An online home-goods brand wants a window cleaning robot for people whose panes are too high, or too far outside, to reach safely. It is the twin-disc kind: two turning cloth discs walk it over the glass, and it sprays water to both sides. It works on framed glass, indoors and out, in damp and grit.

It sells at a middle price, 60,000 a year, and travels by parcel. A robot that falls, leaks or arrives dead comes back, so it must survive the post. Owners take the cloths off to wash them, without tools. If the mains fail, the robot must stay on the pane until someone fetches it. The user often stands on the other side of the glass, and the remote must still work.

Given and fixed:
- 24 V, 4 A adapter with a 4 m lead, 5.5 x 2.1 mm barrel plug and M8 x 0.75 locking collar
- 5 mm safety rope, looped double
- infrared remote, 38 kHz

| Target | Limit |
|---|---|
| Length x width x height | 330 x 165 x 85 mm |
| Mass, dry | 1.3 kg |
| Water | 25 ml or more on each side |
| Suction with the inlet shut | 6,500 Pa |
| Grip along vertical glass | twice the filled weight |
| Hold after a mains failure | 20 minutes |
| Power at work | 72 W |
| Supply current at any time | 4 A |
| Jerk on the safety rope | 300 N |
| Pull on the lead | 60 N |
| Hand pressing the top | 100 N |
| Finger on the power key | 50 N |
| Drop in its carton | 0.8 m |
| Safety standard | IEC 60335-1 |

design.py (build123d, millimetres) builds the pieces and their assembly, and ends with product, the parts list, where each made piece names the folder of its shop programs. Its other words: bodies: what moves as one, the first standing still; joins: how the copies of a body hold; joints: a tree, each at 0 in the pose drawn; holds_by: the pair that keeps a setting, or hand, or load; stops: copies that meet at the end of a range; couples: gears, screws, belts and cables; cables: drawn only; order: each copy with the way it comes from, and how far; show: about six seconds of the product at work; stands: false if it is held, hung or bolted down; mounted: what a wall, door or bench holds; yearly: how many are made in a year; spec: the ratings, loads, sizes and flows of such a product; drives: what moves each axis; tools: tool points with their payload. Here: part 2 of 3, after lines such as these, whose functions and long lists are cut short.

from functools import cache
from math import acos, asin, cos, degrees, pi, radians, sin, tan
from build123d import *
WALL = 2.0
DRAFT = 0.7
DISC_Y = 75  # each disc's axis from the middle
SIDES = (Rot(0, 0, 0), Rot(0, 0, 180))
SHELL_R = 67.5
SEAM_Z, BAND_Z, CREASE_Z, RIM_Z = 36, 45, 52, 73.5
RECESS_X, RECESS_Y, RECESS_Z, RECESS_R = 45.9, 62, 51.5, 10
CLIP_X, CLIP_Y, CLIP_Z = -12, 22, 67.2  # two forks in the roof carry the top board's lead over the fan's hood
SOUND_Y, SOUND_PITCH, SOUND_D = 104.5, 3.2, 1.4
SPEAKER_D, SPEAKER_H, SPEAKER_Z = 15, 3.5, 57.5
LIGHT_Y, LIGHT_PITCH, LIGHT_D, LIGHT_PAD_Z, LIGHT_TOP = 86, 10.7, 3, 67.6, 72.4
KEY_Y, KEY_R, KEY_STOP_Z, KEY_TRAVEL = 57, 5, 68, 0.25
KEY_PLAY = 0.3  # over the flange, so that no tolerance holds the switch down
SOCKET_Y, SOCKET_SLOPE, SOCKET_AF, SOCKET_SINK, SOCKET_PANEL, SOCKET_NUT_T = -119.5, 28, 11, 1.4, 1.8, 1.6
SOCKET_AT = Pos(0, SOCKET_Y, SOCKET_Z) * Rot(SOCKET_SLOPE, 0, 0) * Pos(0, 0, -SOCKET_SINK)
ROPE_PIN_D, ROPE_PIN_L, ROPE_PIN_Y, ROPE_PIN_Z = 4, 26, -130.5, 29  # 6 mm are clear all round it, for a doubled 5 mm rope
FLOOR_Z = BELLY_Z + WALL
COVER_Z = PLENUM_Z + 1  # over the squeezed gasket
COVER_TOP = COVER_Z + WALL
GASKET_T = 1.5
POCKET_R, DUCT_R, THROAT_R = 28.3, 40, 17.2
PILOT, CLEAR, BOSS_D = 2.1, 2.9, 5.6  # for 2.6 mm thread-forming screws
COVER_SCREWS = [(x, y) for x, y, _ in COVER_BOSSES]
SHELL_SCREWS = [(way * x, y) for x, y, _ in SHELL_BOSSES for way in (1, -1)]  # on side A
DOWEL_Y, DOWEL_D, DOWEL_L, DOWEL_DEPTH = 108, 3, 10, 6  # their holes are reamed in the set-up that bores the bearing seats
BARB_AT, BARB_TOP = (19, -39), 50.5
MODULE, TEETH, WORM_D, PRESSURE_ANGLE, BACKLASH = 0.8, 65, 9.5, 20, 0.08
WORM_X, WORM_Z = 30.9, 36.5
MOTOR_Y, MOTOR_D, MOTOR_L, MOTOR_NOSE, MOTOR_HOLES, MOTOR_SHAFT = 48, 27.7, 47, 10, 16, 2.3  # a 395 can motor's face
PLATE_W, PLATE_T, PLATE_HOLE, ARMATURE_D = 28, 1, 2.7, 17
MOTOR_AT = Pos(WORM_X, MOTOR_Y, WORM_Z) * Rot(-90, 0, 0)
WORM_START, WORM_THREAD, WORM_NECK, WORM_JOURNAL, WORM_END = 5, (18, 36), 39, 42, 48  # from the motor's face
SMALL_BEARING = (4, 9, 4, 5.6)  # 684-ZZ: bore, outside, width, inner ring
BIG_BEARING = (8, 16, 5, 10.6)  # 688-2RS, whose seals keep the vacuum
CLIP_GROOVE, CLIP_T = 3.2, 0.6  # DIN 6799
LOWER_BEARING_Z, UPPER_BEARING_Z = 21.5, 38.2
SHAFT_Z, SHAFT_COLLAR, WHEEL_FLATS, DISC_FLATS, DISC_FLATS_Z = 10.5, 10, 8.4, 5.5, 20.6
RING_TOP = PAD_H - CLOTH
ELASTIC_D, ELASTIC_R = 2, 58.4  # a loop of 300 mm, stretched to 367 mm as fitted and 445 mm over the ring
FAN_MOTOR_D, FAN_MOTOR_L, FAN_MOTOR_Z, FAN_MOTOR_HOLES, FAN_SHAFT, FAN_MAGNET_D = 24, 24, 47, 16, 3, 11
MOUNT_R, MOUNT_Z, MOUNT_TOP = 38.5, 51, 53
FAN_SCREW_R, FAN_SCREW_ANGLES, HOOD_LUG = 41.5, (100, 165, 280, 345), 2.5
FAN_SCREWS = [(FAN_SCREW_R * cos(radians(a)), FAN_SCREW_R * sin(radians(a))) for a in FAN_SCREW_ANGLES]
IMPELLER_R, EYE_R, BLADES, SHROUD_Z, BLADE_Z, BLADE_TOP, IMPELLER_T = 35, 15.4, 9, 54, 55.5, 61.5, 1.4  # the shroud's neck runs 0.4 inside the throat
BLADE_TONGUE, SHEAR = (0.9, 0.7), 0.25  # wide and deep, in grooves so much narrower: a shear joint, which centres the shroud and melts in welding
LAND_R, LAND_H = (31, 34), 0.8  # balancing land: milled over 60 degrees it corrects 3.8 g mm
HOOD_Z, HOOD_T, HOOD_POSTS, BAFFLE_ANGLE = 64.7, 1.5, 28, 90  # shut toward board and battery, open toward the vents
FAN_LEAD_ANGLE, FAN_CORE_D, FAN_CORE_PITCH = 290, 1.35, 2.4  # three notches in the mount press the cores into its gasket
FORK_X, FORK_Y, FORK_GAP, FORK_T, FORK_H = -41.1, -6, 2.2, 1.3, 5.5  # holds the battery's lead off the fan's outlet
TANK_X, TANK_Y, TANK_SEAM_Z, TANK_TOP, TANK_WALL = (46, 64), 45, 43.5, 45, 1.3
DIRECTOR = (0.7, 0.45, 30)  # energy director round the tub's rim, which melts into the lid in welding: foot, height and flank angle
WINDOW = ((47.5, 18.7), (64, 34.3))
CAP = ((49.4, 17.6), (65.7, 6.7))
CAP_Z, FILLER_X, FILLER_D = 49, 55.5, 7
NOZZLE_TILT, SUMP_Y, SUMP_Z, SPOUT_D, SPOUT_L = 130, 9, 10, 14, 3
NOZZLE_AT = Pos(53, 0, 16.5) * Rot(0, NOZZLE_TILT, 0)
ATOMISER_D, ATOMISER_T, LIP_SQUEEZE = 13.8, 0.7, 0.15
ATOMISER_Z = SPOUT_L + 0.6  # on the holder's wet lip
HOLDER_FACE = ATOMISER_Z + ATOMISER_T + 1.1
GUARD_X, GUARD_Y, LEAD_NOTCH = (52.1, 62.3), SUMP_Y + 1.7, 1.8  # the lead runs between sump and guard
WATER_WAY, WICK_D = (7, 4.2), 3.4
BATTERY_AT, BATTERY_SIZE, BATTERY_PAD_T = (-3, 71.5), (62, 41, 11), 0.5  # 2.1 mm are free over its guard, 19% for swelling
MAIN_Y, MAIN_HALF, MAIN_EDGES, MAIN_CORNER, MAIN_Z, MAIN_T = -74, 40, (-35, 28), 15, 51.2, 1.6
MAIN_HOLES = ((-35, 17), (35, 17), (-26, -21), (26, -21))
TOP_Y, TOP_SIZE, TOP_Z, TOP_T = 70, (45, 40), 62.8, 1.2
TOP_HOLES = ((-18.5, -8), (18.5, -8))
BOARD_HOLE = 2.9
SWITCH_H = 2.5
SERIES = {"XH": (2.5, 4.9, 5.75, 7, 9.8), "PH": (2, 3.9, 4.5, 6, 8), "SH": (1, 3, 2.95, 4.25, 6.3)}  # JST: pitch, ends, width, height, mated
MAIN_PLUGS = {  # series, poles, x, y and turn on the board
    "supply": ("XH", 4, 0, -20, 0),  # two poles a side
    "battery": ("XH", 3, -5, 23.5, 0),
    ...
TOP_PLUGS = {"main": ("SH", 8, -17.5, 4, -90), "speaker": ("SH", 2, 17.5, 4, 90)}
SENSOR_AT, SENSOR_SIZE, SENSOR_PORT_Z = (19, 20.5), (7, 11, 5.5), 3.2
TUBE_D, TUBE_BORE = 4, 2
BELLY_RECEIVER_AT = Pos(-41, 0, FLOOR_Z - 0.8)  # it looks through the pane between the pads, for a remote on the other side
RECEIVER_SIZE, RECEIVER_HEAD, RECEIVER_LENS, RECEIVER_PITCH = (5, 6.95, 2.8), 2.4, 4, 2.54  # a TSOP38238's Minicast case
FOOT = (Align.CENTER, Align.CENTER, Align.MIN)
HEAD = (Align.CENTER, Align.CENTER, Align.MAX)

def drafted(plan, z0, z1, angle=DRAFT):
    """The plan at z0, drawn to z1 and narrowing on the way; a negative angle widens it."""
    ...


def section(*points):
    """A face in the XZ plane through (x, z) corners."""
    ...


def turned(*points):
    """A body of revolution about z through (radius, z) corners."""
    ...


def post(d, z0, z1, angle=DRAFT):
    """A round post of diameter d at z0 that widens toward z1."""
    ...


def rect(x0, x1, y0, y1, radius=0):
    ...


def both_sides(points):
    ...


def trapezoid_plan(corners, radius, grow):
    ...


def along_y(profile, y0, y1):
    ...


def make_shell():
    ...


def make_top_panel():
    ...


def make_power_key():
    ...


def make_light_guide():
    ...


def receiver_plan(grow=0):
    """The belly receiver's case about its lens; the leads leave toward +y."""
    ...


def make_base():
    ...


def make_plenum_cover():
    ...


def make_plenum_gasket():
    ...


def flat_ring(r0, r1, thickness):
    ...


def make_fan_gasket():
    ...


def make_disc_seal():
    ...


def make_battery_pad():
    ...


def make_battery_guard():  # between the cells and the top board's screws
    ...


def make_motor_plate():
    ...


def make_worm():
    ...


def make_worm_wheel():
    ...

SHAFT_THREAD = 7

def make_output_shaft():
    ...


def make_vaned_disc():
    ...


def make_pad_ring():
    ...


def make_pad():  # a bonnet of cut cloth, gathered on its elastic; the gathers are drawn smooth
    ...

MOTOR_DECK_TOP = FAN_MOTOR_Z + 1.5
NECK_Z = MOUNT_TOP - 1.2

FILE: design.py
def make_fan_mount():
    """The motor hangs bare from a deck on four ribs, so that all the air washes its can."""
    r, foot = FAN_MOTOR_D / 2 + 0.05, COVER_TOP + 1
    with BuildPart() as mount:
        with BuildSketch(Plane.XY.offset(MOUNT_Z)):
            Circle(MOUNT_R)
            with Locations(*FAN_SCREWS):
                Circle(3.3)
            for angle in FAN_SCREW_ANGLES:
                add(Rot(0, 0, angle) * rect(MOUNT_R - 2, FAN_SCREW_R, -3.3, 3.3))
            add(rect(FORK_X - FORK_GAP / 2 - FORK_T, 2 - MOUNT_R, FORK_Y - 2.2, FORK_Y + 2.2))
            with Locations(*FAN_SCREWS):
                Circle(CLEAR / 2, mode=Mode.SUBTRACT)
        extrude(amount=MOUNT_TOP - MOUNT_Z)
        with Locations((FORK_X, FORK_Y)), GridLocations(FORK_GAP + FORK_T, 0, 2, 1):
            add(drafted(rect(-FORK_T / 2, FORK_T / 2, -2, 2), MOUNT_TOP, MOUNT_TOP + FORK_H))
        add(post(2 * THROAT_R + 4.6, foot, MOUNT_Z))
        add(post(2 * THROAT_R, foot, MOUNT_TOP), mode=Mode.SUBTRACT)
        revolve(section((2.5, FAN_MOTOR_Z), (r + 0.3, FAN_MOTOR_Z), (r + 0.3, MOTOR_DECK_TOP), (2.5, MOTOR_DECK_TOP)), Axis.Z)
        with PolarLocations(0, 4, 45):  # ribs; their lower ends centre the motor and the mount, their tops stay 1.3 under the shroud's neck
            add(drafted(rect(r, THROAT_R - 0.2, -1, 1), MOTOR_DECK_TOP, COVER_Z - 4.5))
            add(drafted(rect(r - 1.5, THROAT_R + 1, -1, 1), MOTOR_DECK_TOP, MOUNT_Z - 0.5))
        with BuildSketch(Plane(Rot(0, 0, FAN_LEAD_ANGLE) * Plane.YZ.offset(THROAT_R - 1).location)):
            with Locations((0, foot)), GridLocations(FAN_CORE_PITCH, 0, 3, 1):
                SlotOverall(2 * (FAN_CORE_D - 0.25), FAN_CORE_D, rotation=90)
        extrude(amount=5, mode=Mode.SUBTRACT)
        with Locations((0, 0, FAN_MOTOR_Z)), PolarLocations(FAN_MOTOR_HOLES / 2, 3):
            Cylinder(1.15, 2, align=FOOT, mode=Mode.SUBTRACT)
    return mount.part


def make_fan_hood():
    with BuildPart() as hood:
        revolve(section((0, HOOD_Z), (MOUNT_R, HOOD_Z), (MOUNT_R, HOOD_Z + HOOD_T - 0.6), (MOUNT_R - 0.6, HOOD_Z + HOOD_T), (0, HOOD_Z + HOOD_T)), Axis.Z)
        for k in range(HOOD_POSTS):
            angle = k * 360 / HOOD_POSTS
            if abs(angle % 180 - 90) > BAFFLE_ANGLE / 2 + 5 and all(abs(angle - a) > 10 for a in FAN_SCREW_ANGLES):
                add(Rot(0, 0, angle) * drafted(rect(MOUNT_R - 2, MOUNT_R - 0.1, -1.2, 1.2), HOOD_Z, MOUNT_TOP))
        wall = turned((MOUNT_R - 1.8, HOOD_Z), (MOUNT_R, HOOD_Z), (MOUNT_R + 0.15, MOUNT_TOP), (MOUNT_R - 1.65, MOUNT_TOP))
        reach = (MOUNT_R - 1) * sin(radians(BAFFLE_ANGLE / 2))
        add(drafted(rect(-reach, reach, -MOUNT_R - 2, MOUNT_R + 2), HOOD_Z, MOUNT_TOP) & wall)
        with BuildSketch(Plane.XY, mode=Mode.PRIVATE) as lug:
            add(rect(MOUNT_R - 1.2, FAN_SCREW_R, -3.3, 3.3))
            with Locations((FAN_SCREW_R, 0)):
                Circle(3.3)
                Circle(CLEAR / 2, mode=Mode.SUBTRACT)
        for angle in FAN_SCREW_ANGLES:
            if abs(angle % 180 - 90) > BAFFLE_ANGLE / 2:
                add(Rot(0, 0, angle) * (drafted(rect(IMPELLER_R, FAN_SCREW_R, -3.5, 3.5), HOOD_Z, MOUNT_TOP) & wall))
            add(Rot(0, 0, angle) * drafted(lug.sketch, MOUNT_TOP, MOUNT_TOP + HOOD_LUG, 0))
    return hood.part


BLADE_PATH = ((EYE_R + 1, 0), (25.5, 21), (IMPELLER_R - 1, 29))  # radius and angle, swept back
BLADE_POINTS = [(r * cos(radians(a)), -r * sin(radians(a))) for r, a in BLADE_PATH]
TONGUE_Z = BLADE_Z - BLADE_TONGUE[1]
BACK_Z = BLADE_TOP + IMPELLER_T
FAN_SHAFT_TOP = BACK_Z - 0.5  # the bore's roof stops the impeller on the shaft's end, and the suction pulls it that way


def fan_shaft_plan(grow=0):
    with BuildSketch(Plane.XY) as plan:
        Circle(FAN_SHAFT / 2 + grow)
        add(rect(FAN_SHAFT / 2 - 0.4 + grow, 3, -3, 3), mode=Mode.SUBTRACT)
    return plan.sketch


def blade_plan(width, start=0, end=1):
    with BuildSketch(Plane.XY) as plan:
        SlotArc(Edge.make_three_point_arc(*BLADE_POINTS).trim(start, end), width)
    return plan.sketch


def tongue_plan(width):
    return blade_plan(width, 0.1, 0.92)


def make_impeller():
    (r0, r1), top = LAND_R, BACK_Z + LAND_H
    with BuildPart() as impeller:
        revolve(section(
            (0, TONGUE_Z), (3.1, TONGUE_Z), (3.2, BLADE_TOP - 1), (4.2, BLADE_TOP), (IMPELLER_R, BLADE_TOP), (IMPELLER_R, BACK_Z),
            (r1, BACK_Z), (r1 - 0.2, top), (r0 + 0.2, top), (r0, BACK_Z), (3.5, BACK_Z), (2.7, top), (0, top)), Axis.Z)
        with PolarLocations(0, BLADES):
            add(drafted(blade_plan(1.4), BLADE_TOP, BLADE_Z))
            add(drafted(tongue_plan(BLADE_TONGUE[0]), BLADE_Z, TONGUE_Z, 0))
        add(drafted(fan_shaft_plan(-0.02), TONGUE_Z, FAN_SHAFT_TOP, 0), mode=Mode.SUBTRACT)
        add(turned((0, TONGUE_Z), (1.85, TONGUE_Z), (1, TONGUE_Z + 0.85), (0, TONGUE_Z + 0.85)), mode=Mode.SUBTRACT)
    return impeller.part


def make_impeller_shroud():
    with BuildPart() as shroud:
        revolve(section((EYE_R, NECK_Z), (EYE_R + 1.4, NECK_Z), (EYE_R + 1.5, SHROUD_Z), (IMPELLER_R, SHROUD_Z), (IMPELLER_R, BLADE_Z), (EYE_R + 0.6, BLADE_Z), (EYE_R + 0.05, BLADE_Z - 0.6)), Axis.Z)
        with PolarLocations(0, BLADES):
            add(drafted(tongue_plan(BLADE_TONGUE[0] - SHEAR), BLADE_Z, TONGUE_Z - 0.1, 0), mode=Mode.SUBTRACT)
            add(drafted(tongue_plan(BLADE_TONGUE[0] + 0.1), BLADE_Z, BLADE_Z - 0.25, 45), mode=Mode.SUBTRACT)
    return shroud.part


# ---------------------------------------------------------------- sprayer


def tub_body(depth=0):
    """The tank's tub with its sump, or the room so far inside it."""
    x0, x1 = TANK_X[0] + depth, TANK_X[1] - depth
    with BuildPart() as part:
        add(drafted(rect(x0, x1, depth - TANK_Y, TANK_Y - depth, 3 - depth), TANK_SEAM_Z, FLOOR_Z + depth, 0.55))
        add(drafted(rect(x0 + 0.4, x1 - 1, depth - SUMP_Y, SUMP_Y - depth, 2 - depth), FLOOR_Z + 2, SUMP_Z + 2.4 * depth))
        split(bisect_by=Plane(NOZZLE_AT).offset(-depth), keep=Keep.BOTTOM)
    return part.part


def water_way(length=10):
    """From the sump to the back of the atomiser."""
    start = (NOZZLE_AT * Pos(0, 0, SPOUT_L - 0.4)).position - Vector(6.9, 0, -0.5)
    with BuildPart() as part:
        with BuildSketch(Plane(start, x_dir=(0, 1, 0), z_dir=(1, 0, 0))):
            SlotOverall(*WATER_WAY)
        extrude(amount=length)
    return part.part


def make_tank_tub():
    r, (foot, height, flank), (x0, x1) = SPOUT_D / 2, DIRECTOR, TANK_X
    rim = lambda inset: rect(x0 + inset, x1 - inset, inset - TANK_Y, TANK_Y - inset, 3 - inset)
    with BuildPart() as tub:
        add(tub_body())
        add(tub_body(TANK_WALL), mode=Mode.SUBTRACT)
        add(drafted(rim((TANK_WALL - foot) / 2) - rim((TANK_WALL + foot) / 2), TANK_SEAM_Z, TANK_SEAM_Z + height, flank))
        with Locations(NOZZLE_AT):
            add(turned((0, -0.5), (r, -0.5), (r, SPOUT_L - 0.4), (r - 0.4, SPOUT_L), (0, SPOUT_L)))
            add(turned((0, SPOUT_L - 1.6), (r - 1.3, SPOUT_L), (0, SPOUT_L)), mode=Mode.SUBTRACT)  # the holder's wet lip bears on its rim
        add(water_way(), mode=Mode.SUBTRACT)
    return tub.part


def floor_profile(depth=0):
    """The recess's floor and the bevel beyond it, which the tank's top continues."""
    x, z, r = RECESS_X - 0.26 + RECESS_R, RECESS_Z + RECESS_R, RECESS_R + depth
    bevel = SHELL_R + BAND_Z - 1.41 * depth
    with BuildSketch(Plane.XZ) as profile:
        with BuildLine():
            RadiusArc((x - r, z), (x, z - r), -r)
            Polyline((x, z - r), (bevel - z + r, z - r), (bevel - 40, 40), (x - r, 40), (x - r, z))
        make_face()
    return along_y(profile.sketch.face(), -TANK_Y, TANK_Y)


def lid_room(depth):
    """The hollow under the lid's window, behind a wall of that thickness."""
    with BuildPart() as part:
        add(drafted(trapezoid_plan(WINDOW, 2.2, -0.1 - depth), TANK_SEAM_Z - 2, 58))
        add(floor_profile(depth), mode=Mode.INTERSECT)
        add(drafted(trapezoid_plan(CAP, 1.5, 0.1 + depth), CAP_Z - depth, 58, -DRAFT), mode=Mode.SUBTRACT)
    return part.part


def make_tank_lid():
    x0, x1 = TANK_X
    with BuildPart() as lid:
        add(drafted(trapezoid_plan(WINDOW, 2.2, -0.1), TANK_TOP, 58))
        add(floor_profile(), mode=Mode.INTERSECT)
        add(drafted(trapezoid_plan(CAP, 1.5, 0.1), CAP_Z, 58, -DRAFT), mode=Mode.SUBTRACT)
        add(drafted(rect(x0, x1, -TANK_Y, TANK_Y, 3), TANK_SEAM_Z, TANK_TOP))
        for way in (-1, 1):  # tongues that locate it for welding
            inset = TANK_WALL + 0.1
            add(drafted(rect(x0 + inset, x1 - inset, way * (TANK_Y - 6) - 6 + inset, way * (TANK_Y - 6) + 6 - inset, 1.7), TANK_SEAM_Z, TANK_SEAM_Z - 1.2, 5))
            add(drafted(rect(x0 + inset + 1.1, x1 - inset - 1.1, way * (TANK_Y - 8) - 5.5, way * (TANK_Y - 8) + 5.5, 0.6), TANK_SEAM_Z, TANK_SEAM_Z - 1.2, -1), mode=Mode.SUBTRACT)
        add(lid_room(TANK_WALL), mode=Mode.SUBTRACT)
        with Locations((FILLER_X, 0)):
            add(post(FILLER_D, CAP_Z + 1, CAP_Z - 2, 0), mode=Mode.SUBTRACT)
    return lid.part


def make_filler_cap():
    (x0, _), (x1, _) = CAP
    r = FILLER_D / 2
    with BuildPart() as cap:
        with BuildSketch(Plane.XZ):
            with BuildLine():
                ThreePointArc((x0 - 1, 54.9), (52, 52.9), (56, 52.1))
                Polyline((56, 52.1), (61, 52.1), (x1 + 1, 50), (x1 + 1, CAP_Z), (x0 - 1, CAP_Z), (x0 - 1, 54.9))
            make_face()
        extrude(amount=20, both=True)
        add(drafted(trapezoid_plan(CAP, 1.5, -0.05), CAP_Z, 58), mode=Mode.INTERSECT)
        with BuildSketch(Plane.XY.offset(51.5)):  # drop in relief
            with Locations((58.7, 0)):
                Circle(1.9)
            with Locations((54, 0)):
                Circle(0.6)
            make_hull()
        extrude(amount=1.15)
        with Locations((FILLER_X, 0, CAP_Z)):  # hollow plug with a bead
            add(turned((0, 0), (r + 0.2, 0), (r + 0.2, -1.4), (r + 0.45, -1.9), (r - 0.3, -3.5), (0, -3.5)))
            add(post(2 * r - 2.6, 1, -3.5), mode=Mode.SUBTRACT)
            add(Pos(0, 1.5) * post(0.6, 4, 0, 1), mode=Mode.SUBTRACT)  # lets air in as the water goes
    return cap.part


def make_atomiser_holder():
    """It wraps both faces of the disc. The wet lip seals between disc and spout; the leads leave through a notch in the dry lip."""
    r, face, seat = SPOUT_D / 2, ATOMISER_Z + ATOMISER_T, SPOUT_L - LIP_SQUEEZE
    with BuildPart() as holder:
        revolve(section(
            (r + 0.1, 0.3), (r + 1.2, 0.3), (r + 1.2, HOLDER_FACE - 0.4), (r + 0.8, HOLDER_FACE), (5.9, HOLDER_FACE), (5.5, face - LIP_SQUEEZE), (r - 0.15, face - LIP_SQUEEZE),
            (r - 0.15, ATOMISER_Z), (5.5, ATOMISER_Z), (5.5, seat), (r - 0.2, seat), (r - 0.2, 0.8)), Axis.Z)
        with Locations((0, -r, face)):
            Box(LEAD_NOTCH, r, 2, align=FOOT, mode=Mode.SUBTRACT)
        with Locations((0, 0.15 - r, face - LIP_SQUEEZE)):
            Box(LEAD_NOTCH, r / 2, 2, align=(Align.CENTER, Align.MIN, Align.MIN), mode=Mode.SUBTRACT)
    return holder.part


# ---------------------------------------------------------------- boards


def make_main_board():
    with BuildPart() as board:
        with BuildSketch(Plane.XY) as outline:
            add(rect(-MAIN_HALF, MAIN_HALF, *MAIN_EDGES))
            chamfer(outline.vertices().group_by(Axis.Y)[0], MAIN_CORNER)
            with Locations(*MAIN_HOLES):
                Circle(BOARD_HOLE / 2, mode=Mode.SUBTRACT)
        extrude(amount=MAIN_T)
    return board.part


def make_top_board():
    with BuildPart() as board:
        with BuildSketch(Plane.XY):
            Rectangle(*TOP_SIZE)
            with Locations(*TOP_HOLES):
                Circle(BOARD_HOLE / 2, mode=Mode.SUBTRACT)
        extrude(amount=TOP_T)
    return board.part


# ---------------------------------------------------------------- bought parts


def pan_screw(d, length, head_d, head_h, tip_d, tip_l):
    with BuildPart() as screw:
        revolve(section((0, -length), (tip_d / 2, -length), (d / 2, tip_l - length), (d / 2, 0), (head_d / 2, 0), (head_d / 2, 0.5 * head_h), (0.32 * head_d, head_h), (0, head_h)), Axis.Z)
        with Locations((0, 0, head_h)), PolarLocations(0, 2, angular_range=180):
            Box(0.5 * head_d, 0.2 * d, 0.5 * head_h, align=HEAD, mode=Mode.SUBTRACT)
    return screw.part


def make_tapping_screw(length):
    return pan_screw(2.6, length, 4.9, 2.16, 0.5, 2.1)


def make_inner_ring(bearing):
    return flat_ring(bearing[0] / 2, bearing[3] / 2, bearing[2])


def make_outer_ring(bearing):
    _, outside, width, inner = bearing
    r0, r1 = inner / 2 + 0.05, outside / 2
    lip = r1 - 0.35 * (r1 - r0)
    with BuildPart() as ring:
        revolve(section((r0, 0.3), (lip, 0.3), (lip, 0), (r1, 0), (r1, width), (lip, width), (lip, width - 0.3), (r0, width - 0.3)), Axis.Z)
    return ring.part


def make_worm_clip():
    with BuildPart() as clip:
        add(flat_ring(CLIP_GROOVE / 2, 3.5, CLIP_T))
        add(drafted(rect(0, 4, -1.35, 1.35), 0, CLIP_T, 0), mode=Mode.SUBTRACT)
    return clip.part


def make_pin(d, length):
    r, end = d / 2, d / 10
    with BuildPart() as pin:
        revolve(section((0, 0), (r - end, 0), (r, end), (r, length - end), (r - end, length), (0, length)), Axis.Z)
    return pin.part


def make_pad_elastic():
    with BuildPart() as cord:
        Torus(ELASTIC_R, ELASTIC_D / 2)
    return cord.part


def make_drive_motor():
    r, nose, bore = MOTOR_D / 2, MOTOR_NOSE / 2, MOTOR_SHAFT / 2 + 0.03
    with BuildPart() as can:
        revolve(section((bore, 2.5), (nose - 0.4, 2.5), (nose, 2.1), (nose, 0), (r - 0.8, 0), (r, -0.8), (r, -MOTOR_L), (nose, -MOTOR_L), (nose, -MOTOR_L - 2.5), (bore, -MOTOR_L - 2.5)), Axis.Z)
        add(post(ARMATURE_D + 0.6, -5, 4 - MOTOR_L, 0), mode=Mode.SUBTRACT)
        with GridLocations(MOTOR_HOLES, 0, 2, 1):
            Cylinder(1.25, 4, align=HEAD, mode=Mode.SUBTRACT)
        with Locations((0, 0, -MOTOR_L)), GridLocations(0, 20, 1, 2):  # terminals
            Box(2.8, 0.5, 3.5, align=HEAD)
    return can.part


def make_drive_rotor():
    with BuildPart() as rotor:
        revolve(section((0, -MOTOR_L - 2), (MOTOR_SHAFT / 2, -MOTOR_L - 2), (MOTOR_SHAFT / 2, 15.7), (MOTOR_SHAFT / 2 - 0.3, 16), (0, 16)), Axis.Z)
        add(post(ARMATURE_D, -5.2, 4.2 - MOTOR_L, 0))
    return rotor.part


def make_fan_motor():
    r, bore = FAN_MOTOR_D / 2, FAN_SHAFT / 2 + 0.03
    with BuildPart() as can:
        revolve(section((bore, 0), (r - 0.5, 0), (r, -0.5), (r, 0.5 - FAN_MOTOR_L), (r - 0.5, -FAN_MOTOR_L), (bore, -FAN_MOTOR_L)), Axis.Z)
        add(post(FAN_MAGNET_D + 0.6, -5, 3 - FAN_MOTOR_L, 0), mode=Mode.SUBTRACT)
        with PolarLocations(FAN_MOTOR_HOLES / 2, 3):
            Cylinder(1, 4.5, align=HEAD, mode=Mode.SUBTRACT)
    return can.part


def make_fan_rotor():
    hub, top = TONGUE_Z - 1 - FAN_MOTOR_Z, FAN_SHAFT_TOP - FAN_MOTOR_Z
    with BuildPart() as rotor:
        add(post(FAN_SHAFT, 1 - FAN_MOTOR_L, hub, 0))
        add(post(FAN_MAGNET_D, -5.1, 3.1 - FAN_MOTOR_L, 0))
        add(drafted(fan_shaft_plan(), hub, top, 0))
    return rotor.part


def make_wick():
    r, half = WICK_D / 2, WATER_WAY[0] / 2 - WICK_D / 2 + 0.1
    face = (NOZZLE_AT * Pos(0, 0, ATOMISER_Z - r)).position
    z, floor, riser = 15.3, FLOOR_Z + TANK_WALL + r, TANK_X[0] + TANK_WALL + r + 0.6
    outer, outer_z, end = TANK_X[1] - TANK_WALL - r - 0.4, 30.5, 5  # the way back along the outer wall, just over the tub's slope
    fold = face.X - (z - face.Z) / tan(radians(NOZZLE_TILT)) - half
    with BuildPart() as wick:
        with BuildLine() as path:
            for way in (-1, 1):
                FilletPolyline((fold, way * half, z), (riser, way * half, z), (riser, way * half, floor), (riser, way * (TANK_Y - 4), floor),
                               (outer, way * (TANK_Y - 4), outer_z), (outer, way * end, outer_z), radius=r + 0.3)
            ThreePointArc((fold, -half, z), (fold + half, 0, z), (fold, half, z))
        with BuildSketch(Plane.XZ.offset(end)):
            with Locations((outer, outer_z)):
                Circle(r)
        sweep(path=path.wire())
    return wick.part


def make_atomiser():
    with BuildPart() as disc:
        Cylinder(ATOMISER_D / 2, ATOMISER_T, align=FOOT)
        with Locations((0, 0, 0.1)):  # the mesh, inside the piezo ring
            Cylinder(2.5, ATOMISER_T, align=FOOT, mode=Mode.SUBTRACT)
    return disc.part


def make_battery():
    with BuildPart() as pack:
        Box(*BATTERY_SIZE, align=FOOT)
        fillet(pack.edges().filter_by(Axis.Y), 2)
    return pack.part


def make_speaker():
    r = SPEAKER_D / 2
    with BuildPart() as speaker:
        revolve(section((0, -0.4), (r - 1.2, -0.4), (r - 1.2, 0), (r, 0), (r, -2), (4.5, -2), (4.5, -SPEAKER_H), (0, -SPEAKER_H)), Axis.Z)
    return speaker.part


def make_dc_socket():
    """For a 5.5 x 2.1 barrel plug whose collar screws on the M8 x 0.75 nose. It comes wired, and screws from inside into the nut in the shell's seat."""
    with BuildPart() as socket:
        with BuildSketch(Plane.XY.offset(-SOCKET_PANEL)):
            RegularPolygon(5, 6, major_radius=False)
        extrude(amount=-2)
        revolve(section((0, -8), (4, -8), (4, 5.7), (3.7, 6), (0, 6)), Axis.Z)
        revolve(section((1, -3), (2.85, -3), (2.85, 6), (0, 6), (0, 4.5), (0.6, 4.5), (1, 4)), Axis.Z, mode=Mode.SUBTRACT)
        with Locations((0, 0, -8)), GridLocations(4.5, 0, 2, 1):  # solder lugs
            Box(0.4, 2, 3, align=HEAD)
    return socket.part


def make_socket_nut():
    with BuildPart() as nut:
        with BuildSketch(Plane.XY):
            RegularPolygon(SOCKET_AF / 2, 6, major_radius=False, rotation=30)
            Circle(4, mode=Mode.SUBTRACT)
        extrude(amount=SOCKET_NUT_T)
    return nut.part


def make_switch():
    with BuildPart() as case:
        Box(4.2, 3.2, SWITCH_H - 0.7, align=FOOT)
        with Locations((0, 0, 1 - KEY_TRAVEL)):
            Cylinder(1.15, SWITCH_H, align=FOOT, mode=Mode.SUBTRACT)
    return case.part


def make_switch_plunger():
    with BuildPart() as plunger:
        with Locations((0, 0, 1)):
            Cylinder(1.1, SWITCH_H - 1, align=FOOT)
    return plunger.part


def make_header(series, poles):
    pitch, ends, width, height, _ = SERIES[series]
    length = (poles - 1) * pitch + ends
    with BuildPart() as header:
        Box(length, width, height, align=FOOT)
        with Locations((0, 0, 1.5)):
            Box(length - 1, width - 1, height, align=FOOT, mode=Mode.SUBTRACT)
        with Locations((0, width / 2, 2)):  # keyway
            Box(pitch, 2, height, align=FOOT, mode=Mode.SUBTRACT)
    return header.part


def make_plug(series, poles):
    pitch, ends, width, _, mated = SERIES[series]
    length = (poles - 1) * pitch + ends
    with BuildPart() as plug:
        with Locations((0, 0, 1.5)):
            Box(length - 1.1, width - 1.1, mated - 1.5, align=FOOT)
        with Locations((0, width / 2 - 0.5, 2.5)):  # key
            Box(pitch - 0.2, 0.8, mated - 2.5, align=FOOT)
        with Locations((0, 0, mated)):  # grip
            Box(length, width - 1.1, 0.8, align=HEAD)
    return plug.part


def make_pressure_sensor():
    length = SENSOR_SIZE[1] / 2
    with BuildPart() as sensor:
        Box(*SENSOR_SIZE, align=FOOT)
        with BuildSketch(Plane.XZ.offset(-length)):  # side port
            with Locations((0, SENSOR_PORT_Z)):
                Circle(1.3)
                Circle(0.5, mode=Mode.SUBTRACT)
        extrude(amount=-3.5)
    return sensor.part


def make_belly_receiver():
    with BuildPart() as receiver:
        Sphere(RECEIVER_LENS / 2, arc_size2=0, align=HEAD)
        extrude(receiver_plan(), amount=RECEIVER_SIZE[2])
    return receiver.part


def make_pressure_tube():
    (x, y), z, bend = BARB_AT, MAIN_Z + MAIN_T + SENSOR_PORT_Z, 5
    with BuildPart() as tube:
        with BuildLine(Plane.YZ.offset(x)):
            FilletPolyline((y, COVER_TOP), (y, z), (MAIN_Y + SENSOR_AT[1] + SENSOR_SIZE[1] / 2, z), radius=bend)
        with BuildSketch(Plane.XY.offset(COVER_TOP)):
            with Locations((x, y)):
                Circle(TUBE_D / 2)
                Circle(TUBE_BORE / 2 + 0.15, mode=Mode.SUBTRACT)
        sweep()
    return tube.part


# ---------------------------------------------------------------- assembly

DISCS = [side * Pos(0, DISC_Y) for side in SIDES]
MOTORS = [side * MOTOR_AT for side in SIDES]
NOZZLES = [side * NOZZLE_AT for side in SIDES]
MAIN_AT, TOP_AT = Pos(0, MAIN_Y, MAIN_Z), Pos(0, TOP_Y, TOP_Z)
UPSIDE_DOWN = Rot(180, 0, 0)
PLUGS = {name: MAIN_AT * Pos(x, y, MAIN_T) * Rot(0, 0, turn) for name, (_, _, x, y, turn) in MAIN_PLUGS.items()}
PLUGS |= {name: TOP_AT * Pos(x, y, TOP_T + SERIES["SH"][2] / 2) * Rot(0, 0, turn) * Rot(90, 0, 0) for name, (_, _, x, y, turn) in TOP_PLUGS.items()}
SMALL_PLUGS = ("motor A", "motor B", "spray A", "spray B")
SHELL_LEADS = ("supply", "top")

if __name__ == "__main__":
    guide, lid, tub, cap, holder, atomiser = make_light_guide(), make_tank_lid(), make_tank_tub(), make_filler_cap(), make_atomiser_holder(), make_atomiser()
    plate, worm, wheel, shaft = make_motor_plate(), make_worm(), make_worm_wheel(), make_output_shaft()
    disc, seal, ring, pad, wick = make_vaned_disc(), make_disc_seal(), make_pad_ring(), make_pad(), make_wick()
    motor, rotor, clip, washer = make_drive_motor(), make_drive_rotor(), make_worm_clip(), flat_ring(1.6, 3.5, 0.5)
    dowel, elastic = make_pin(DOWEL_D, DOWEL_L), make_pad_elastic()
    big_inner, big_outer = make_inner_ring(BIG_BEARING), make_outer_ring(BIG_BEARING)
    small_inner, small_outer = make_inner_ring(SMALL_BEARING), make_outer_ring(SMALL_BEARING)
    short_screw, board_screw, cover_screw, long_screw = (make_tapping_screw(length) for length in (6.5, 7, 8, 10))
    fan_motor_screw, motor_screw, disc_screw = pan_screw(2, 5, 4, 1.6, 1.5, 0.25), pan_screw(2.5, 4, 5, 2.1, 1.9, 0.3), pan_screw(3, 8, 5.6, 2.4, 2.3, 0.35)
    xh3_header, xh3_plug, ph2_header, ph2_plug = make_header("XH", 3), make_plug("XH", 3), make_header("PH", 2), make_plug("PH", 2)
    assembly = Compound(children=[
        Location() * make_base(),  # Base-1
        Location() * make_shell(),  # Shell-1
        Location() * make_top_panel(),  # Top panel-1
        Location() * make_power_key(),  # Power key-1
        Pos(-LIGHT_PITCH, LIGHT_Y, TOP_Z + TOP_T) * guide,  # Blue light guide-1
        Pos(0, LIGHT_Y, TOP_Z + TOP_T) * guide,  # Yellow light guide-1
        Pos(LIGHT_PITCH, LIGHT_Y, TOP_Z + TOP_T) * guide,  # Red light guide-1
        Location() * make_plenum_cover(),  # Plenum cover-1
        Pos(0, 0, COVER_Z - GASKET_T) * make_plenum_gasket(),  # Plenum gasket-1
        *[Pos(x, y, COVER_TOP) * cover_screw for x, y in both_sides(COVER_SCREWS)],  # Cover screw
        *[Pos(x, y, SEAM_Z - WALL) * UPSIDE_DOWN * long_screw for x, y in both_sides(SHELL_SCREWS)],  # Shell screw
        *[side * Pos(0, DOWEL_Y, COVER_Z - DOWEL_DEPTH) * dowel for side in SIDES],  # Cover dowel
        Pos(-ROPE_PIN_L / 2, ROPE_PIN_Y, ROPE_PIN_Z) * Rot(0, 90, 0) * make_pin(ROPE_PIN_D, ROPE_PIN_L),  # Rope pin-1
        *[at * motor for at in MOTORS],  # Drive motor
        *[at * rotor for at in MOTORS],  # Drive rotor
        *[at * plate for at in MOTORS],  # Motor plate
        *[at * Pos(way * MOTOR_HOLES / 2, 0, PLATE_T) * motor_screw for at in MOTORS for way in (-1, 1)],  # Motor screw
        *[at * worm for at in MOTORS],  # Worm
        *[at * Pos(0, 0, WORM_JOURNAL) * small_inner for at in MOTORS],  # Worm bearing inner ring
        *[at * Pos(0, 0, WORM_JOURNAL) * small_outer for at in MOTORS],  # Worm bearing outer ring
        *[at * Pos(0, 0, WORM_JOURNAL + SMALL_BEARING[2]) * clip for at in MOTORS],  # Worm clip
        *[at * wheel for at in DISCS],  # Worm wheel
        *[at * shaft for at in DISCS],  # Output shaft
        *[at * Pos(0, 0, z) * big_inner for z in (LOWER_BEARING_Z, UPPER_BEARING_Z) for at in DISCS],  # Shaft bearing inner ring
        *[at * Pos(0, 0, z) * big_outer for z in (LOWER_BEARING_Z, UPPER_BEARING_Z) for at in DISCS],  # Shaft bearing outer ring
        *[at * seal for at in DISCS],  # Disc seal
        *[at * disc for at in DISCS],  # Vaned disc
        *[at * Pos(0, 0, SHAFT_Z - WALL - 0.5) * washer for at in DISCS],  # Disc washer
        *[at * Pos(0, 0, SHAFT_Z - WALL - 0.5) * UPSIDE_DOWN * disc_screw for at in DISCS],  # Disc screw
        *[at * ring for at in DISCS],  # Pad ring
        *[at * pad for at in DISCS],  # Pad
        *[at * Pos(0, 0, RING_TOP + ELASTIC_D / 2) * elastic for at in DISCS],  # Pad elastic
        Pos(0, 0, COVER_TOP) * make_fan_gasket(),  # Fan gasket-1
        Location() * make_fan_mount(),  # Fan mount-1
        Pos(0, 0, FAN_MOTOR_Z) * make_fan_motor(),  # Fan motor-1
        Pos(0, 0, FAN_MOTOR_Z) * make_fan_rotor(),  # Fan rotor-1
        *[Rot(0, 0, 120 * k) * Pos(FAN_MOTOR_HOLES / 2, 0, MOTOR_DECK_TOP) * fan_motor_screw for k in range(3)],  # Fan motor screw
        Location() * make_impeller(),  # Impeller-1
        Location() * make_impeller_shroud(),  # Impeller shroud-1
        Location() * make_fan_hood(),  # Fan hood-1
        *[Pos(x, y, MOUNT_TOP + HOOD_LUG) * long_screw for x, y in FAN_SCREWS],  # Fan screw
        *[side * tub for side in SIDES],  # Tank tub
        *[side * wick for side in SIDES],  # Wick
        *[side * lid for side in SIDES],  # Tank lid
        *[side * cap for side in SIDES],  # Filler cap
        *[at * Pos(0, 0, ATOMISER_Z) * atomiser for at in NOZZLES],  # Atomiser
        *[at * holder for at in NOZZLES],  # Atomiser holder
        Pos(*BATTERY_AT, COVER_TOP) * make_battery_pad(),  # Battery pad-1
        Pos(*BATTERY_AT, COVER_TOP + BATTERY_PAD_T + BATTERY_SIZE[2]) * make_battery_guard(),  # Battery guard-1
        Pos(*BATTERY_AT, COVER_TOP + BATTERY_PAD_T) * make_battery(),  # Battery-1
        MAIN_AT * make_main_board(),  # Main board-1
        *[MAIN_AT * Pos(x, y, MAIN_T) * board_screw for x, y in MAIN_HOLES],  # Main board screw
        MAIN_AT * Pos(*SENSOR_AT, MAIN_T) * make_pressure_sensor(),  # Pressure sensor-1
        Location() * make_pressure_tube(),  # Pressure tube-1
        BELLY_RECEIVER_AT * make_belly_receiver(),  # Belly receiver-1
        TOP_AT * make_top_board(),  # Top board-1
        *[TOP_AT * Pos(x, y) * UPSIDE_DOWN * short_screw for x, y in TOP_HOLES],  # Top board screw
        Pos(0, KEY_Y, TOP_Z + TOP_T) * make_switch(),  # Switch-1
        Pos(0, KEY_Y, TOP_Z + TOP_T) * make_switch_plunger(),  # Switch plunger-1
        Pos(0, SOUND_Y, SPEAKER_Z) * make_speaker(),  # Speaker-1
        SOCKET_AT * make_dc_socket(),  # DC socket-1
        SOCKET_AT * make_socket_nut(),  # Socket nut-1
        PLUGS["supply"] * make_header("XH", 4),  # XH4 header-1
        PLUGS["supply"] * make_plug("XH", 4),  # XH4 plug-1
        *[PLUGS[name] * xh3_header for name in ("battery", "fan")],  # XH3 header
        *[PLUGS[name] * xh3_plug for name in ("battery", "fan")],  # XH3 plug
        *[PLUGS[name] * ph2_header for name in SMALL_PLUGS],  # PH2 header
        *[PLUGS[name] * ph2_plug for name in SMALL_PLUGS],  # PH2 plug
        PLUGS["receiver"] * make_header("PH", 3),  # PH3 header-1
        PLUGS["receiver"] * make_plug("PH", 3),  # PH3 plug-1
        PLUGS["top"] * make_header("PH", 8),  # PH8 header-1
        PLUGS["top"] * make_plug("PH", 8),  # PH8 plug-1
        PLUGS["main"] * make_header("SH", 8),  # SH8 header-1
        PLUGS["main"] * make_plug("SH", 8),  # SH8 plug-1
        PLUGS["speaker"] * make_header("SH", 2),  # SH2 header-1
        PLUGS["speaker"] * make_plug("SH", 2),  # SH2 plug-1
    ])


# ---------------------------------------------------------------- product


def made(folder, material, finish, **more):
    return {"folder": folder, "material": material, "finish": finish, **more}


def bought(name, finish, material, grams, **more):
    return {"bought": name, "finish": finish, "material": material, "grams": grams, **more}


def thread(male, d, pitch, start, end):
    return {"male": male, "d": d, "pitch": pitch, "from": list(start), "to": list(end)}


def copies(name, count):
    return [f"{name}-{k + 1}" for k in range(count)]


def place(at, *point):
    return list((at * Pos(*point)).position)


def heading(at, *way):
    return list(Vector(place(at, *way)) - at.position)


def put(names, way=None, travel=0, **more):
    names = [names] if isinstance(names, str) else names
    return {"put": names, **({"from": list(way), "travel": travel} if way else {}), **more}

def poles(name):
    """Where the cores enter a plug, from pole 1 on."""
    series, count = (MAIN_PLUGS | TOP_PLUGS)[name][:2]
    pitch, *_, mated = SERIES[series]
    return [[place(PLUGS[name], (k - (count - 1) / 2) * pitch, 0, z) for z in (mated, mated + 1.5)] for k in range(count)]


def lead(d, colours, starts, way, ends):
    """Cores of diameter d, bundled along a way inside the body; each has its own points at the start and at the end."""
    headings = lambda points: [(b - a).normalized() for a, b in zip(points[:1] + points[:-1], points[1:] + points[-1:])]
    way, colours = [Vector(p) for p in way], colours.split()
    across, frames = Vector(starts[0][0]) - Vector(starts[-1][0]), []
    for point, along in zip(way, headings(way)):
        across = (across - along * across.dot(along)).normalized()
        frames.append(Plane(point, x_dir=across, z_dir=along))
    radius, cores = 0.51 * d / sin(pi / len(colours)), []
    for k, (colour, start, end) in enumerate(zip(colours, starts, ends)):
        turn = 2 * pi * k / len(colours)
        points = [*map(Vector, start), *(frame.from_local_coords((radius * cos(turn), radius * sin(turn))) for frame in frames), *map(Vector, end[::-1])]
        cores.append({"d": d, "finish": f"{colour} rubber", "through": [["body", list(p), list(w)] for p, w in zip(points, headings(points))]})
    return cores


def motor_terminals(at):
    back = -MOTOR_L - 2
    return [[place(at, 1.4, -10, back)], [place(at, 1.4, 10, back), place(at, 5, 6, back - 1.5), place(at, 7, -4, back - 2)]]


def atomiser_pads(at):
    """From the disc's dry face out through the notch in the holder's lip."""
    z = ATOMISER_Z + ATOMISER_T + 0.3
    return [[place(at, x, y, z) for y in (-5, -SPOUT_D / 2 - 1.3)] for x in (0.35, -0.35)]


def spray_way(side):
    """Down the tank's inner wall, then within the belly's thickness and inside the guard."""
    y = -(SUMP_Y + GUARD_Y) / 2
    return [place(side, *point) for point in ((44.7, -5.6, 44), (44, -6.5, 34), (43.7, -8, 24.5), (45, -9.3, 21.3), (49.5, y, 21), (53, y, 19.5), (55.3, y, 15.3))]


def receiver_pins():
    """Output, ground and supply, from the case's end upward."""
    y = RECEIVER_SIZE[1] - RECEIVER_HEAD
    return [[place(BELLY_RECEIVER_AT, k * RECEIVER_PITCH, y, 1.7), place(BELLY_RECEIVER_AT, k * 1.8, y + 1.7, 3.5)] for k in (-1, 0, 1)]


def fan_cores():
    """From the motor up the throat, and each through its notch in the mount's foot."""
    turn, z = Rot(0, 0, FAN_LEAD_ANGLE), COVER_TOP + 0.75 + FAN_CORE_D / 2
    way = ((11.7, 26), (14.4, 30), (14.7, 44), (15.4, z - 0.9), (17.2, z), (19.6, z), (23, z))
    return [[place(turn, r, k * FAN_CORE_PITCH, z) for r, z in way] for k in (-1, 0, 1)]


UP, DOWN = (0, 0, 1), (0, 0, -1)
DRIVE_MOTOR = "brushed DC motor RS-395 24 V 14 W 4550 rpm, 30 mN m rated at 0.85 A, 127 mN m stalled"
FAN_MOTOR = "brushless motor 2424 24 V 48 W 25000 rpm, two ball bearings, knurled shaft with a flat"
TACT_SWITCH = "tactile switch PTS810 16 V 50 mA 1.6 N with return dome"
CONNECTORS = {"XH4": "3 A a pole", "XH3": "3 A", "PH2": "2 A", "PH3": "2 A", "PH8": "2 A", "SH8": "1 A", "SH2": "1 A"}
PLUG_COPIES = {"supply": "XH4 {}-1", "battery": "XH3 {}-1", "fan": "XH3 {}-2", "top": "PH8 {}-1", "receiver": "PH3 {}-1", "main": "SH8 {}-1", "speaker": "SH2 {}-1"}
PLUG_COPIES |= {name: f"PH2 {{}}-{k + 1}" for k, name in enumerate(SMALL_PLUGS)}

PIECES = {
    "Base": made("base", "PC-ABS", "#17181b plastic"),
    "Shell": made("shell", "ABS", "#5d5d59 metallic paint"),
    "Top panel": made("top_panel", "PC", "#0c0d12 plastic"),
    "Power key": made("power_key", "PC", "#0c0d12 plastic"),
    "Blue light guide": made("light_guide", "PC", "#2cc3ec plastic"),
    "Yellow light guide": made("light_guide", "PC", "#f0e62a plastic"),
    "Red light guide": made("light_guide", "PC", "#ee1c25 plastic"),
    "Plenum cover": made("plenum_cover", "PC-ABS", "#3a3c40 plastic"),  # as the base, so that their bearing seats stay in line when damp or warm
    "Plenum gasket": made("plenum_gasket", "foam", "black foam"),
    "Fan gasket": made("fan_gasket", "foam", "black foam"),
    "Battery pad": made("battery_pad", "foam", "black foam"),
    "Battery guard": made("battery_guard", "PC", "black plastic"),
    "Motor plate": made("motor_plate", "galvanised steel DX51D", "zinc steel"),
    "Worm": made("worm", "brass C360", "brass"),
    "Worm wheel": made("worm_wheel", "acetal (POM)", "white plastic"),
    "Output shaft": made("output_shaft", "stainless steel 303", "stainless steel", threads=[thread(False, 3, 0.5, (0, 0, SHAFT_Z), (0, 0, SHAFT_Z + SHAFT_THREAD))]),
    "Disc seal": made("disc_seal", "rubber NBR", "black rubber"),
    "Vaned disc": made("vaned_disc", "acetal (POM)", "#17181b plastic"),
    "Pad ring": made("pad_ring", "PP", "#1d1d1f plastic"),
    "Pad": made("pad", "fabric", "#a6a6a8 fabric"),
    "Fan mount": made("fan_mount", "PA6-GF30", "black plastic"),
    "Impeller": made("impeller", "PBT-GF30", "#d8d4c8 plastic"),
    "Impeller shroud": made("impeller_shroud", "PBT-GF30", "#d8d4c8 plastic"),
    "Fan hood": made("fan_hood", "ABS", "black plastic"),
    "Tank tub": made("tank_tub", "PC", "#2f50b4 plastic"),
    "Tank lid": made("tank_lid", "PC", "#2f50b4 plastic"),
    "Filler cap": made("filler_cap", "silicone", "#232325 rubber"),
    "Atomiser holder": made("atomiser_holder", "silicone", "#232325 rubber"),
    "Main board": made("main_board", "FR4", "green"),
    "Top board": made("top_board", "FR4", "green"),
    "Cover screw": {"bought": "TAPPING 2.6x8"},
    "Shell screw": {"bought": "TAPPING 2.6x10"},
    "Fan screw": {"bought": "TAPPING 2.6x10"},
    "Main board screw": {"bought": "TAPPING 2.6x7"},
    "Top board screw": {"bought": "TAPPING 2.6x6.5"},
    # The three screws that run in metal have a locking patch.
    "Motor screw": {"bought": "ISO7045 M2.5x4"},
    "Fan motor screw": {"bought": "ISO7045 M2x5"},
    "Disc screw": {"bought": "ISO7045 M3x8", "material": "stainless steel 304", "finish": "stainless steel"},
    "Disc washer": {"bought": "ISO7089 M3", "material": "stainless steel 304", "finish": "stainless steel"},
    "Rope pin": {"bought": f"ISO2338 {ROPE_PIN_D}x{ROPE_PIN_L}", "material": "stainless steel 304", "finish": "stainless steel"},  # cold-drawn, 400 MPa
    "Cover dowel": {"bought": f"ISO2338 {DOWEL_D}x{DOWEL_L}", "material": "stainless steel 304", "finish": "stainless steel"},
    "Worm clip": {"bought": "DIN6799 3.2"},
    "Worm bearing inner ring": {"bought": "BEARING 684"},
    "Worm bearing outer ring": {"bought": "BEARING 684"},
    "Shaft bearing inner ring": {"bought": "BEARING 688"},
    "Shaft bearing outer ring": {"bought": "BEARING 688"},
    "Drive motor": bought(DRIVE_MOTOR, "zinc steel", "steel", 66, threads=[thread(False, 2.5, 0.45, (x, 0, 0), (x, 0, -4)) for x in (-MOTOR_HOLES / 2, MOTOR_HOLES / 2)]),
    "Drive rotor": bought(DRIVE_MOTOR, "steel", "steel", 38),
    "Fan motor": bought(FAN_MOTOR, "aluminium", "aluminium", 36, threads=[
        thread(False, 2, 0.4, *(place(Rot(0, 0, 120 * k), FAN_MOTOR_HOLES / 2, 0, z) for z in (0, -4.5))) for k in range(3)]),
    "Fan rotor": bought(FAN_MOTOR, "steel", "steel", 12),
    "Atomiser": bought("piezo mesh atomiser disc 13.8 mm 160 kHz 1.5 W", "stainless steel", "stainless steel 316", 0.5),
    "Wick": bought("cotton wick cord 3.4 mm, 200 long", "white fabric", "fabric", 0.55),
    "Pad elastic": bought("braided elastic cord 2 mm, loop of 300", "#a6a6a8 rubber", "rubber", 0.9),
    "Battery": bought("lithium polymer battery pack 4S 14.8 V 650 mAh with protection, cell balancer and thermistor", "#2a62b8 plastic", "lithium polymer", 65),
    "Speaker": bought("speaker 15 mm 8 ohm 0.5 W", "black plastic", "plastic", 1.5),
    "DC socket": bought("DC panel socket 5.5 x 2.1 24 V 5 A with M8 nose for a locking plug", "chrome", "nickel-plated brass", 4, threads=[thread(True, 8, 0.75, (0, 0, 5.7), (0, 0, -SOCKET_PANEL))]),
    "Socket nut": bought("panel nut M8 x 0.75, 11 across flats", "chrome", "nickel-plated brass", 0.6, threads=[thread(False, 8, 0.75, (0, 0, 0), (0, 0, SOCKET_NUT_T))]),
    "Switch": bought(TACT_SWITCH, "steel", "plastic", 0.1),
    "Switch plunger": bought(TACT_SWITCH, "black plastic", "plastic", 0.02),
    "Pressure sensor": bought("pressure sensor XGZP6891D 10 kPa 3.3 V with side port", "black plastic", "plastic", 0.7),
    "Belly receiver": bought("infrared receiver TSOP38238 38 kHz 5 V", "black plastic", "plastic", 0.3),
    "Pressure tube": bought("silicone tube 2.3 x 4", "white rubber", "silicone", 0.2, tube=TUBE_D),
    **{f"{kind} {part}": bought(f"JST {kind[:2]} {part} {kind[2]}-pole {amps}", "white plastic", "PA6", round(0.06 * SERIES[kind[:2]][0] ** 1.5 * int(kind[2]) ** 0.7, 2))
       for kind, amps in CONNECTORS.items() for part in ("header", "plug")},
}
PAIRS = (
    "Drive motor", "Drive rotor", "Motor plate", "Worm", "Worm bearing inner ring", "Worm bearing outer ring", "Worm clip", "Worm wheel", "Output shaft",
    "Disc seal", "Vaned disc", "Disc washer", "Disc screw", "Pad ring", "Pad", "Tank tub", "Tank lid", "Filler cap", "Atomiser", "Atomiser holder",
    "Wick", "Pad elastic", "Cover dowel", "Top board screw", "XH3 header", "XH3 plug")
FOURS = ("Motor screw", "Shaft bearing inner ring", "Shaft bearing outer ring", "Fan screw", "Main board screw", "PH2 header", "PH2 plug")
COUNTS = dict.fromkeys(PAIRS, 2) | dict.fromkeys(FOURS, 4) | {"Cover screw": 2 * len(COVER_SCREWS), "Shell screw": 2 * len(SHELL_SCREWS), "Fan motor screw": 3}
every = lambda name: copies(name, COUNTS.get(name, 1))
DRIVES = ((1, "A"), (2, "B"))

BODIES = {
    f"disc {side}": [f"{name}-{k}" for name in ("Pad", "Pad elastic", "Pad ring", "Vaned disc", "Disc washer", "Disc screw", "Output shaft", "Worm wheel", "Shaft bearing inner ring")]
    + [f"Shaft bearing inner ring-{k + 2}"] for k, side in DRIVES[::-1]}
BODIES |= {f"worm {side}": [f"{name}-{k}" for name in ("Drive rotor", "Worm", "Worm bearing inner ring", "Worm clip")] for k, side in DRIVES}
BODIES |= {"fan": ["Fan rotor-1", "Impeller-1", "Impeller shroud-1"], "key": ["Power key-1", "Switch plunger-1"]}
BODIES["body"] = [copy for name in PIECES for copy in every(name) if not any(copy in moving for moving in BODIES.values())]


def drive_joins(k):
    return [
        [f"Worm-{k}", f"Drive rotor-{k}", "press"],
        [f"Worm bearing inner ring-{k}", f"Worm-{k}", "press"],
        [f"Worm wheel-{k}", f"Output shaft-{k}", "press"],
        [f"Shaft bearing inner ring-{k}", f"Output shaft-{k}", "press"],
        [f"Shaft bearing inner ring-{k + 2}", f"Output shaft-{k}", "press"],
        [f"Cover dowel-{k}", "Base-1", "press"],
        [f"Pad elastic-{k}", f"Pad-{k}", "sew"],
        [f"Disc seal-{k}", "Base-1", "glue"],
        [f"Pad ring-{k}", f"Vaned disc-{k}", "snap"],
        [f"Tank lid-{k}", f"Tank tub-{k}", "weld"],  # ultrasonic, by the director on the tub's rim
        [f"Filler cap-{k}", f"Tank lid-{k}", "press"],
        [f"Atomiser holder-{k}", f"Tank tub-{k}", "press"],  # stretched on, and backed by the base's guard
        [f"Wick-{k}", f"Tank tub-{k}", "press"],
    ]


def drive_groups(k):
    axis, nozzle = heading(MOTORS[k - 1], 0, 0, 1), heading(NOZZLES[k - 1], 0, 0, 1)
    return [
        {"group": f"motor {k}", "steps": [
            put([f"Drive motor-{k}", f"Drive rotor-{k}"]),
            put(f"Motor plate-{k}", axis, 20),
            put([f"Motor screw-{2 * k - 1}", f"Motor screw-{2 * k}"], axis, 20),
            put(f"Worm-{k}", axis, 15),
            put([f"Worm bearing inner ring-{k}", f"Worm bearing outer ring-{k}"], axis, 10),
            put(f"Worm clip-{k}", heading(MOTORS[k - 1], -1, 0, 0), 12)]},
        {"group": f"shaft {k}", "steps": [  # each bearing is pressed on by its inner ring
            put(f"Output shaft-{k}"),
            put(f"Worm wheel-{k}", UP, 20),
            put(bearing(k), DOWN, 20),
            put(bearing(k + 2), UP, 10)]},
        {"group": f"nozzle {k}", "steps": [put(f"Atomiser-{k}"), put(f"Atomiser holder-{k}", nozzle, 10)]},
        {"group": f"tank {k}", "steps": [
            put(f"Tank tub-{k}"),
            put(f"Wick-{k}", in_place="threaded"),
            put(f"Tank lid-{k}", UP, 10),
            put(f"@nozzle {k}", nozzle, 10)]},
        {"group": f"bonnet {k}", "steps": [put(f"Pad-{k}"), put(f"Pad elastic-{k}", UP, 10)]},
        {"group": f"mop {k}", "steps": [put(f"Pad ring-{k}"), put(f"@bonnet {k}", DOWN, 25)]},
    ]


bearing = lambda k: [f"Shaft bearing inner ring-{k}", f"Shaft bearing outer ring-{k}"]
connector = lambda part, names: [PLUG_COPIES[name].format(part) for name in names]

product = {
    "name": "Twin-disc window cleaning robot",
    "yearly": 60000,
    "pieces": PIECES,
    "bodies": BODIES,
    "joins": [
        *drive_joins(1),
        *drive_joins(2),
        ["Top panel-1", "Shell-1", "glue"],  # transfer tape over the whole deck
        ["Speaker-1", "Shell-1", "glue"],
        ["Belly receiver-1", "Base-1", "glue"],  # neutral silicone, which also seals round the lens
        ["Plenum gasket-1", "Plenum cover-1", "glue"],
        ["Fan gasket-1", "Plenum cover-1", "glue"],
        ["Battery pad-1", "Plenum cover-1", "glue"],
        ["Battery-1", "Battery pad-1", "glue"],
        ["Battery guard-1", "Battery-1", "glue"],
        ["Impeller shroud-1", "Impeller-1", "weld"],  # ultrasonic, by the shear joints on the blades
        ["Impeller-1", "Fan rotor-1", "press"],
        ["Pressure tube-1", "Plenum cover-1", "press"],
        ["Pressure tube-1", "Pressure sensor-1", "press"],
        ["Switch-1", "Top board-1", "solder"],
        *[[copy, "Main board-1", "solder"] for copy in ["Pressure sensor-1", *connector("header", MAIN_PLUGS)]],
        *[[copy, "Top board-1", "solder"] for copy in connector("header", TOP_PLUGS)],
        *[[plug, header, "press"] for plug, header in zip(connector("plug", PLUGS), connector("header", PLUGS))],  # held by their detents
    ],
    "joints": [
        {"name": "disc B", "type": "hinge", "on": "disc B", "moves": "body", "at": [0, -DISC_Y, WORM_Z], "axis": [0, 0, -1]},
        {"name": "disc A", "type": "hinge", "on": "body", "moves": "disc A", "at": [0, DISC_Y, WORM_Z], "axis": [0, 0, 1]},
        {"name": "fan", "type": "hinge", "on": "body", "moves": "fan", "at": [0, 0, FAN_MOTOR_Z], "axis": [0, 0, 1]},
        *[{"name": f"worm {side}", "type": "hinge", "on": "body", "moves": f"worm {side}", "at": place(MOTORS[k - 1], 0, 0, 0), "axis": heading(MOTORS[k - 1], 0, 0, 1)} for k, side in DRIVES],
        # In its play the key lifts off the plunger, which stays in the switch
        {"name": "key", "type": "slide", "on": "body", "moves": "key", "at": [0, KEY_Y, KEY_STOP_Z], "axis": [0, 0, -1], "range": [-KEY_PLAY, KEY_TRAVEL], "holds_by": ["Switch-1", "Switch plunger-1"]},
    ],
    "stops": [
        {"joint": "key", "at": -KEY_PLAY, "between": ["Power key-1", "Shell-1"]},
        {"joint": "key", "at": KEY_TRAVEL, "between": ["Switch plunger-1", "Switch-1"]},
    ],
    "couples": [{"follows": f"worm {side}", "drive": f"disc {side}", "ratio": -TEETH, "between": [f"Worm-{k}", f"Worm wheel-{k}"]} for k, side in DRIVES],
    "drives": [
        # 30 mN m rated and 58 mN m at the bridge's current limit, times 65, at 52% through the worm.
        # With the seal's drag, scrubbing at the working 2,600 Pa takes 0.95 N m, and lifting the filled body about one disc 0.93 N m.
        *[{"joint": f"disc {side}", "by": [f"Drive motor-{k}", f"Drive rotor-{k}"], "rated": 1.0, "peak": 1.95, "speed": 420} for k, side in DRIVES],
        {"joint": "fan", "by": ["Fan motor-1", "Fan rotor-1"], "rated": 0.015, "peak": 0.025, "speed": 150000},
    ],
    "tools": [{"on": f"Pad-{k}", "at": place(DISCS[k - 1], 0, 0, 0), "payload_kg": 0.03} for k, _ in DRIVES],
    # Rails   24 V 4 A     adapter, by the DC socket (5 A), four cores (XH, 6 A) and fuse F1 (5 A): both H-bridges, the atomiser drivers, the charger, and VSYS through D2
    #                      at work 2.8 A, 67 W: discs 2 x 0.8, fan 0.8, one atomiser 0.08, 5 V converter 0.07, charger 0.25
    #                      at most 4 A: discs 1.85 together, fan 2, one atomiser 0.08, 5 V converter 0.07; the charger pauses while the fan is above its working speed
    #         14.8 V 1.6 A battery, by its lead (plus, thermistor, minus; XH, 3 A) and fuse F2: step-up converter U10 holds VSYS at 19.7 V when the mains fail,
    #                      and the controller sets the fan to 2,600 Pa; with 27 N of grip against 12 N of weight, it then draws 17 W and lasts 30 minutes
    #         16.6 V 0.3 A charger U7, constant current and then constant voltage, with the pack's thermistor: full in under 3 hours
    #         VM 2.2 A     VSYS behind the power latch Q1, which the key or the mains close and, on the battery, a long press opens: fan driver, 5 V converter
    #         5 V 1 A      converter U2: speaker, infrared receivers, and 3.3 V 0.1 A from U3 for controller, sensors and lights
    # Loads   drive motors DRV8870 bridges U4 and U5 (3.6 A), on the motor leads (PH, 2 A); their shunts allow 1.6 A to one and 1.85 A to both
    #                      the controller reads both shunts: a rise tells of a frame or a dry pad, and 0.3 s at the limit stops that disc
    #         fan motor    sensorless DRV10987 U6 (2 A, 3 A peak), on the three-core fan lead (XH, 3 A); the pressure sensor sets its speed
    #         atomisers    resonant drivers Q4 and Q5, each on a timer of its own, on the spray leads; they spray in turn
    #         key, lights, infrared receiver and speaker: top board, on the eight-core lead; gyro and pressure sensor: main board
    #         belly receiver: on its three-core lead (PH); its open-collector output shares the remote's line with the top board's
    # Stop    key or remote: the controller takes the bridges' reference to zero, which cuts both drives; the fan keeps holding
    # At rest the two pads hold the body between them, and the gyro gives its angle: there are no brakes or encoders.
    # The two leads from the shell have loops that let it rise 70 mm, so that they are plugged in last and pulled first.
    "cables": [
        *lead(1.5, "red red black black", poles("supply"),
              [(3, -90, 66), (9, -91, 65), (11, -98, 61), (14, -106, 57.5), (22, -113.5, 50.5), (22, -118, 40), (14, -116, 33.5), (-14, -116, 33.5), (-21, -116, 39), (-15, -115, 44), (-6, -115, 42)],
              [[place(SOCKET_AT, x, y, -11)] for x in (2.25, -2.25) for y in (0.75, -0.75)]),
        *lead(1, "red white black", poles("battery"), [(-12, -46, 66), (-26, -38, 64.5), (-39, -20, 61), (FORK_X, FORK_Y - 4, 56), (FORK_X, FORK_Y + 4, 56), (-41.3, 12, 61), (-38, 24, 61), (-31, 38, 56)],
              [[(x, BATTERY_AT[1] - BATTERY_SIZE[1] / 2, 55)] for x in (-30, -28, -26)]),
        *lead(0.6, "red black white blue yellow orange green brown", poles("top"),
              [(-23, -56, 65), (-26, -66, 64.5), (-25, -78, 63.5), (-17, -84, 63.5), (-10, -77, 65), (-10, -60, 67), (CLIP_X, -42, 68.3),
               (CLIP_X, -CLIP_Y, CLIP_Z + 1.7), (CLIP_X, CLIP_Y, CLIP_Z + 1.7), (-16, 35, 68), (-25, 48, 66.3), (-30, 62, 65), (-31, 71, 64.8)], poles("main")),
        *lead(FAN_CORE_D, "yellow blue red", poles("fan"), [(12, -47, 66), (17, -43.5, 63.5), (24, -39, 58), (25, -35, 51), (21, -31, 48.6), (13, -28, 48.4)], fan_cores()),
        *lead(1, "red black", poles("motor A"), [(38, -61, 62.5), (41, -52, 60), (44.5, -40, 51), (45.3, -25, 49.5), (45.3, -10, 49.5), (43, -4, 49), (37.5, -2, 48.3)], motor_terminals(MOTORS[0])),
        *lead(1, "red black", poles("motor B"), [(-38, -61, 62.5), (-41, -52, 59), (-43.5, -40, 51), (-43.5, -25, 49.5), (-43.5, -6, 49), (-42, 0.5, 48.8), (-37.5, 2, 48.3)], motor_terminals(MOTORS[1])),
        *lead(0.6, "red black", poles("spray A"),
              [(39.5, -71, 61.5), (42, -60, 57), (45.5, -46, 48.5), (46.3, -30, 47.3), (46.3, -10, 47.3), *spray_way(SIDES[0])], atomiser_pads(NOZZLES[0])),
        *lead(0.6, "red black", poles("spray B"),
              [(-39.5, -71, 61.5), (-42, -60, 57), (-45.5, -46, 49), (-46, -30, 47), (-46, 1, 47), *spray_way(SIDES[1])], atomiser_pads(NOZZLES[1])),
        *lead(0.6, "white black red", poles("receiver"),
              [(-36, -46.5, 64), (-39, -41, 61), (-42, -33, 55), (-44.5, -22, 52), (-45, -6, 51.5), (-43.8, 2, 50), (-41.6, 4.8, 45), (-41, 6, 32)], receiver_pins()),
        *lead(0.6, "red black", poles("speaker"), [(28.5, 77, 64.5), (29, 85, 62), (24, 95, 60.2), (17, 100, 54), (9, 102, 51.5)], [[(2, SOUND_Y + y, SPEAKER_Z - SPEAKER_H)] for y in (-2, 2)]),
    ],
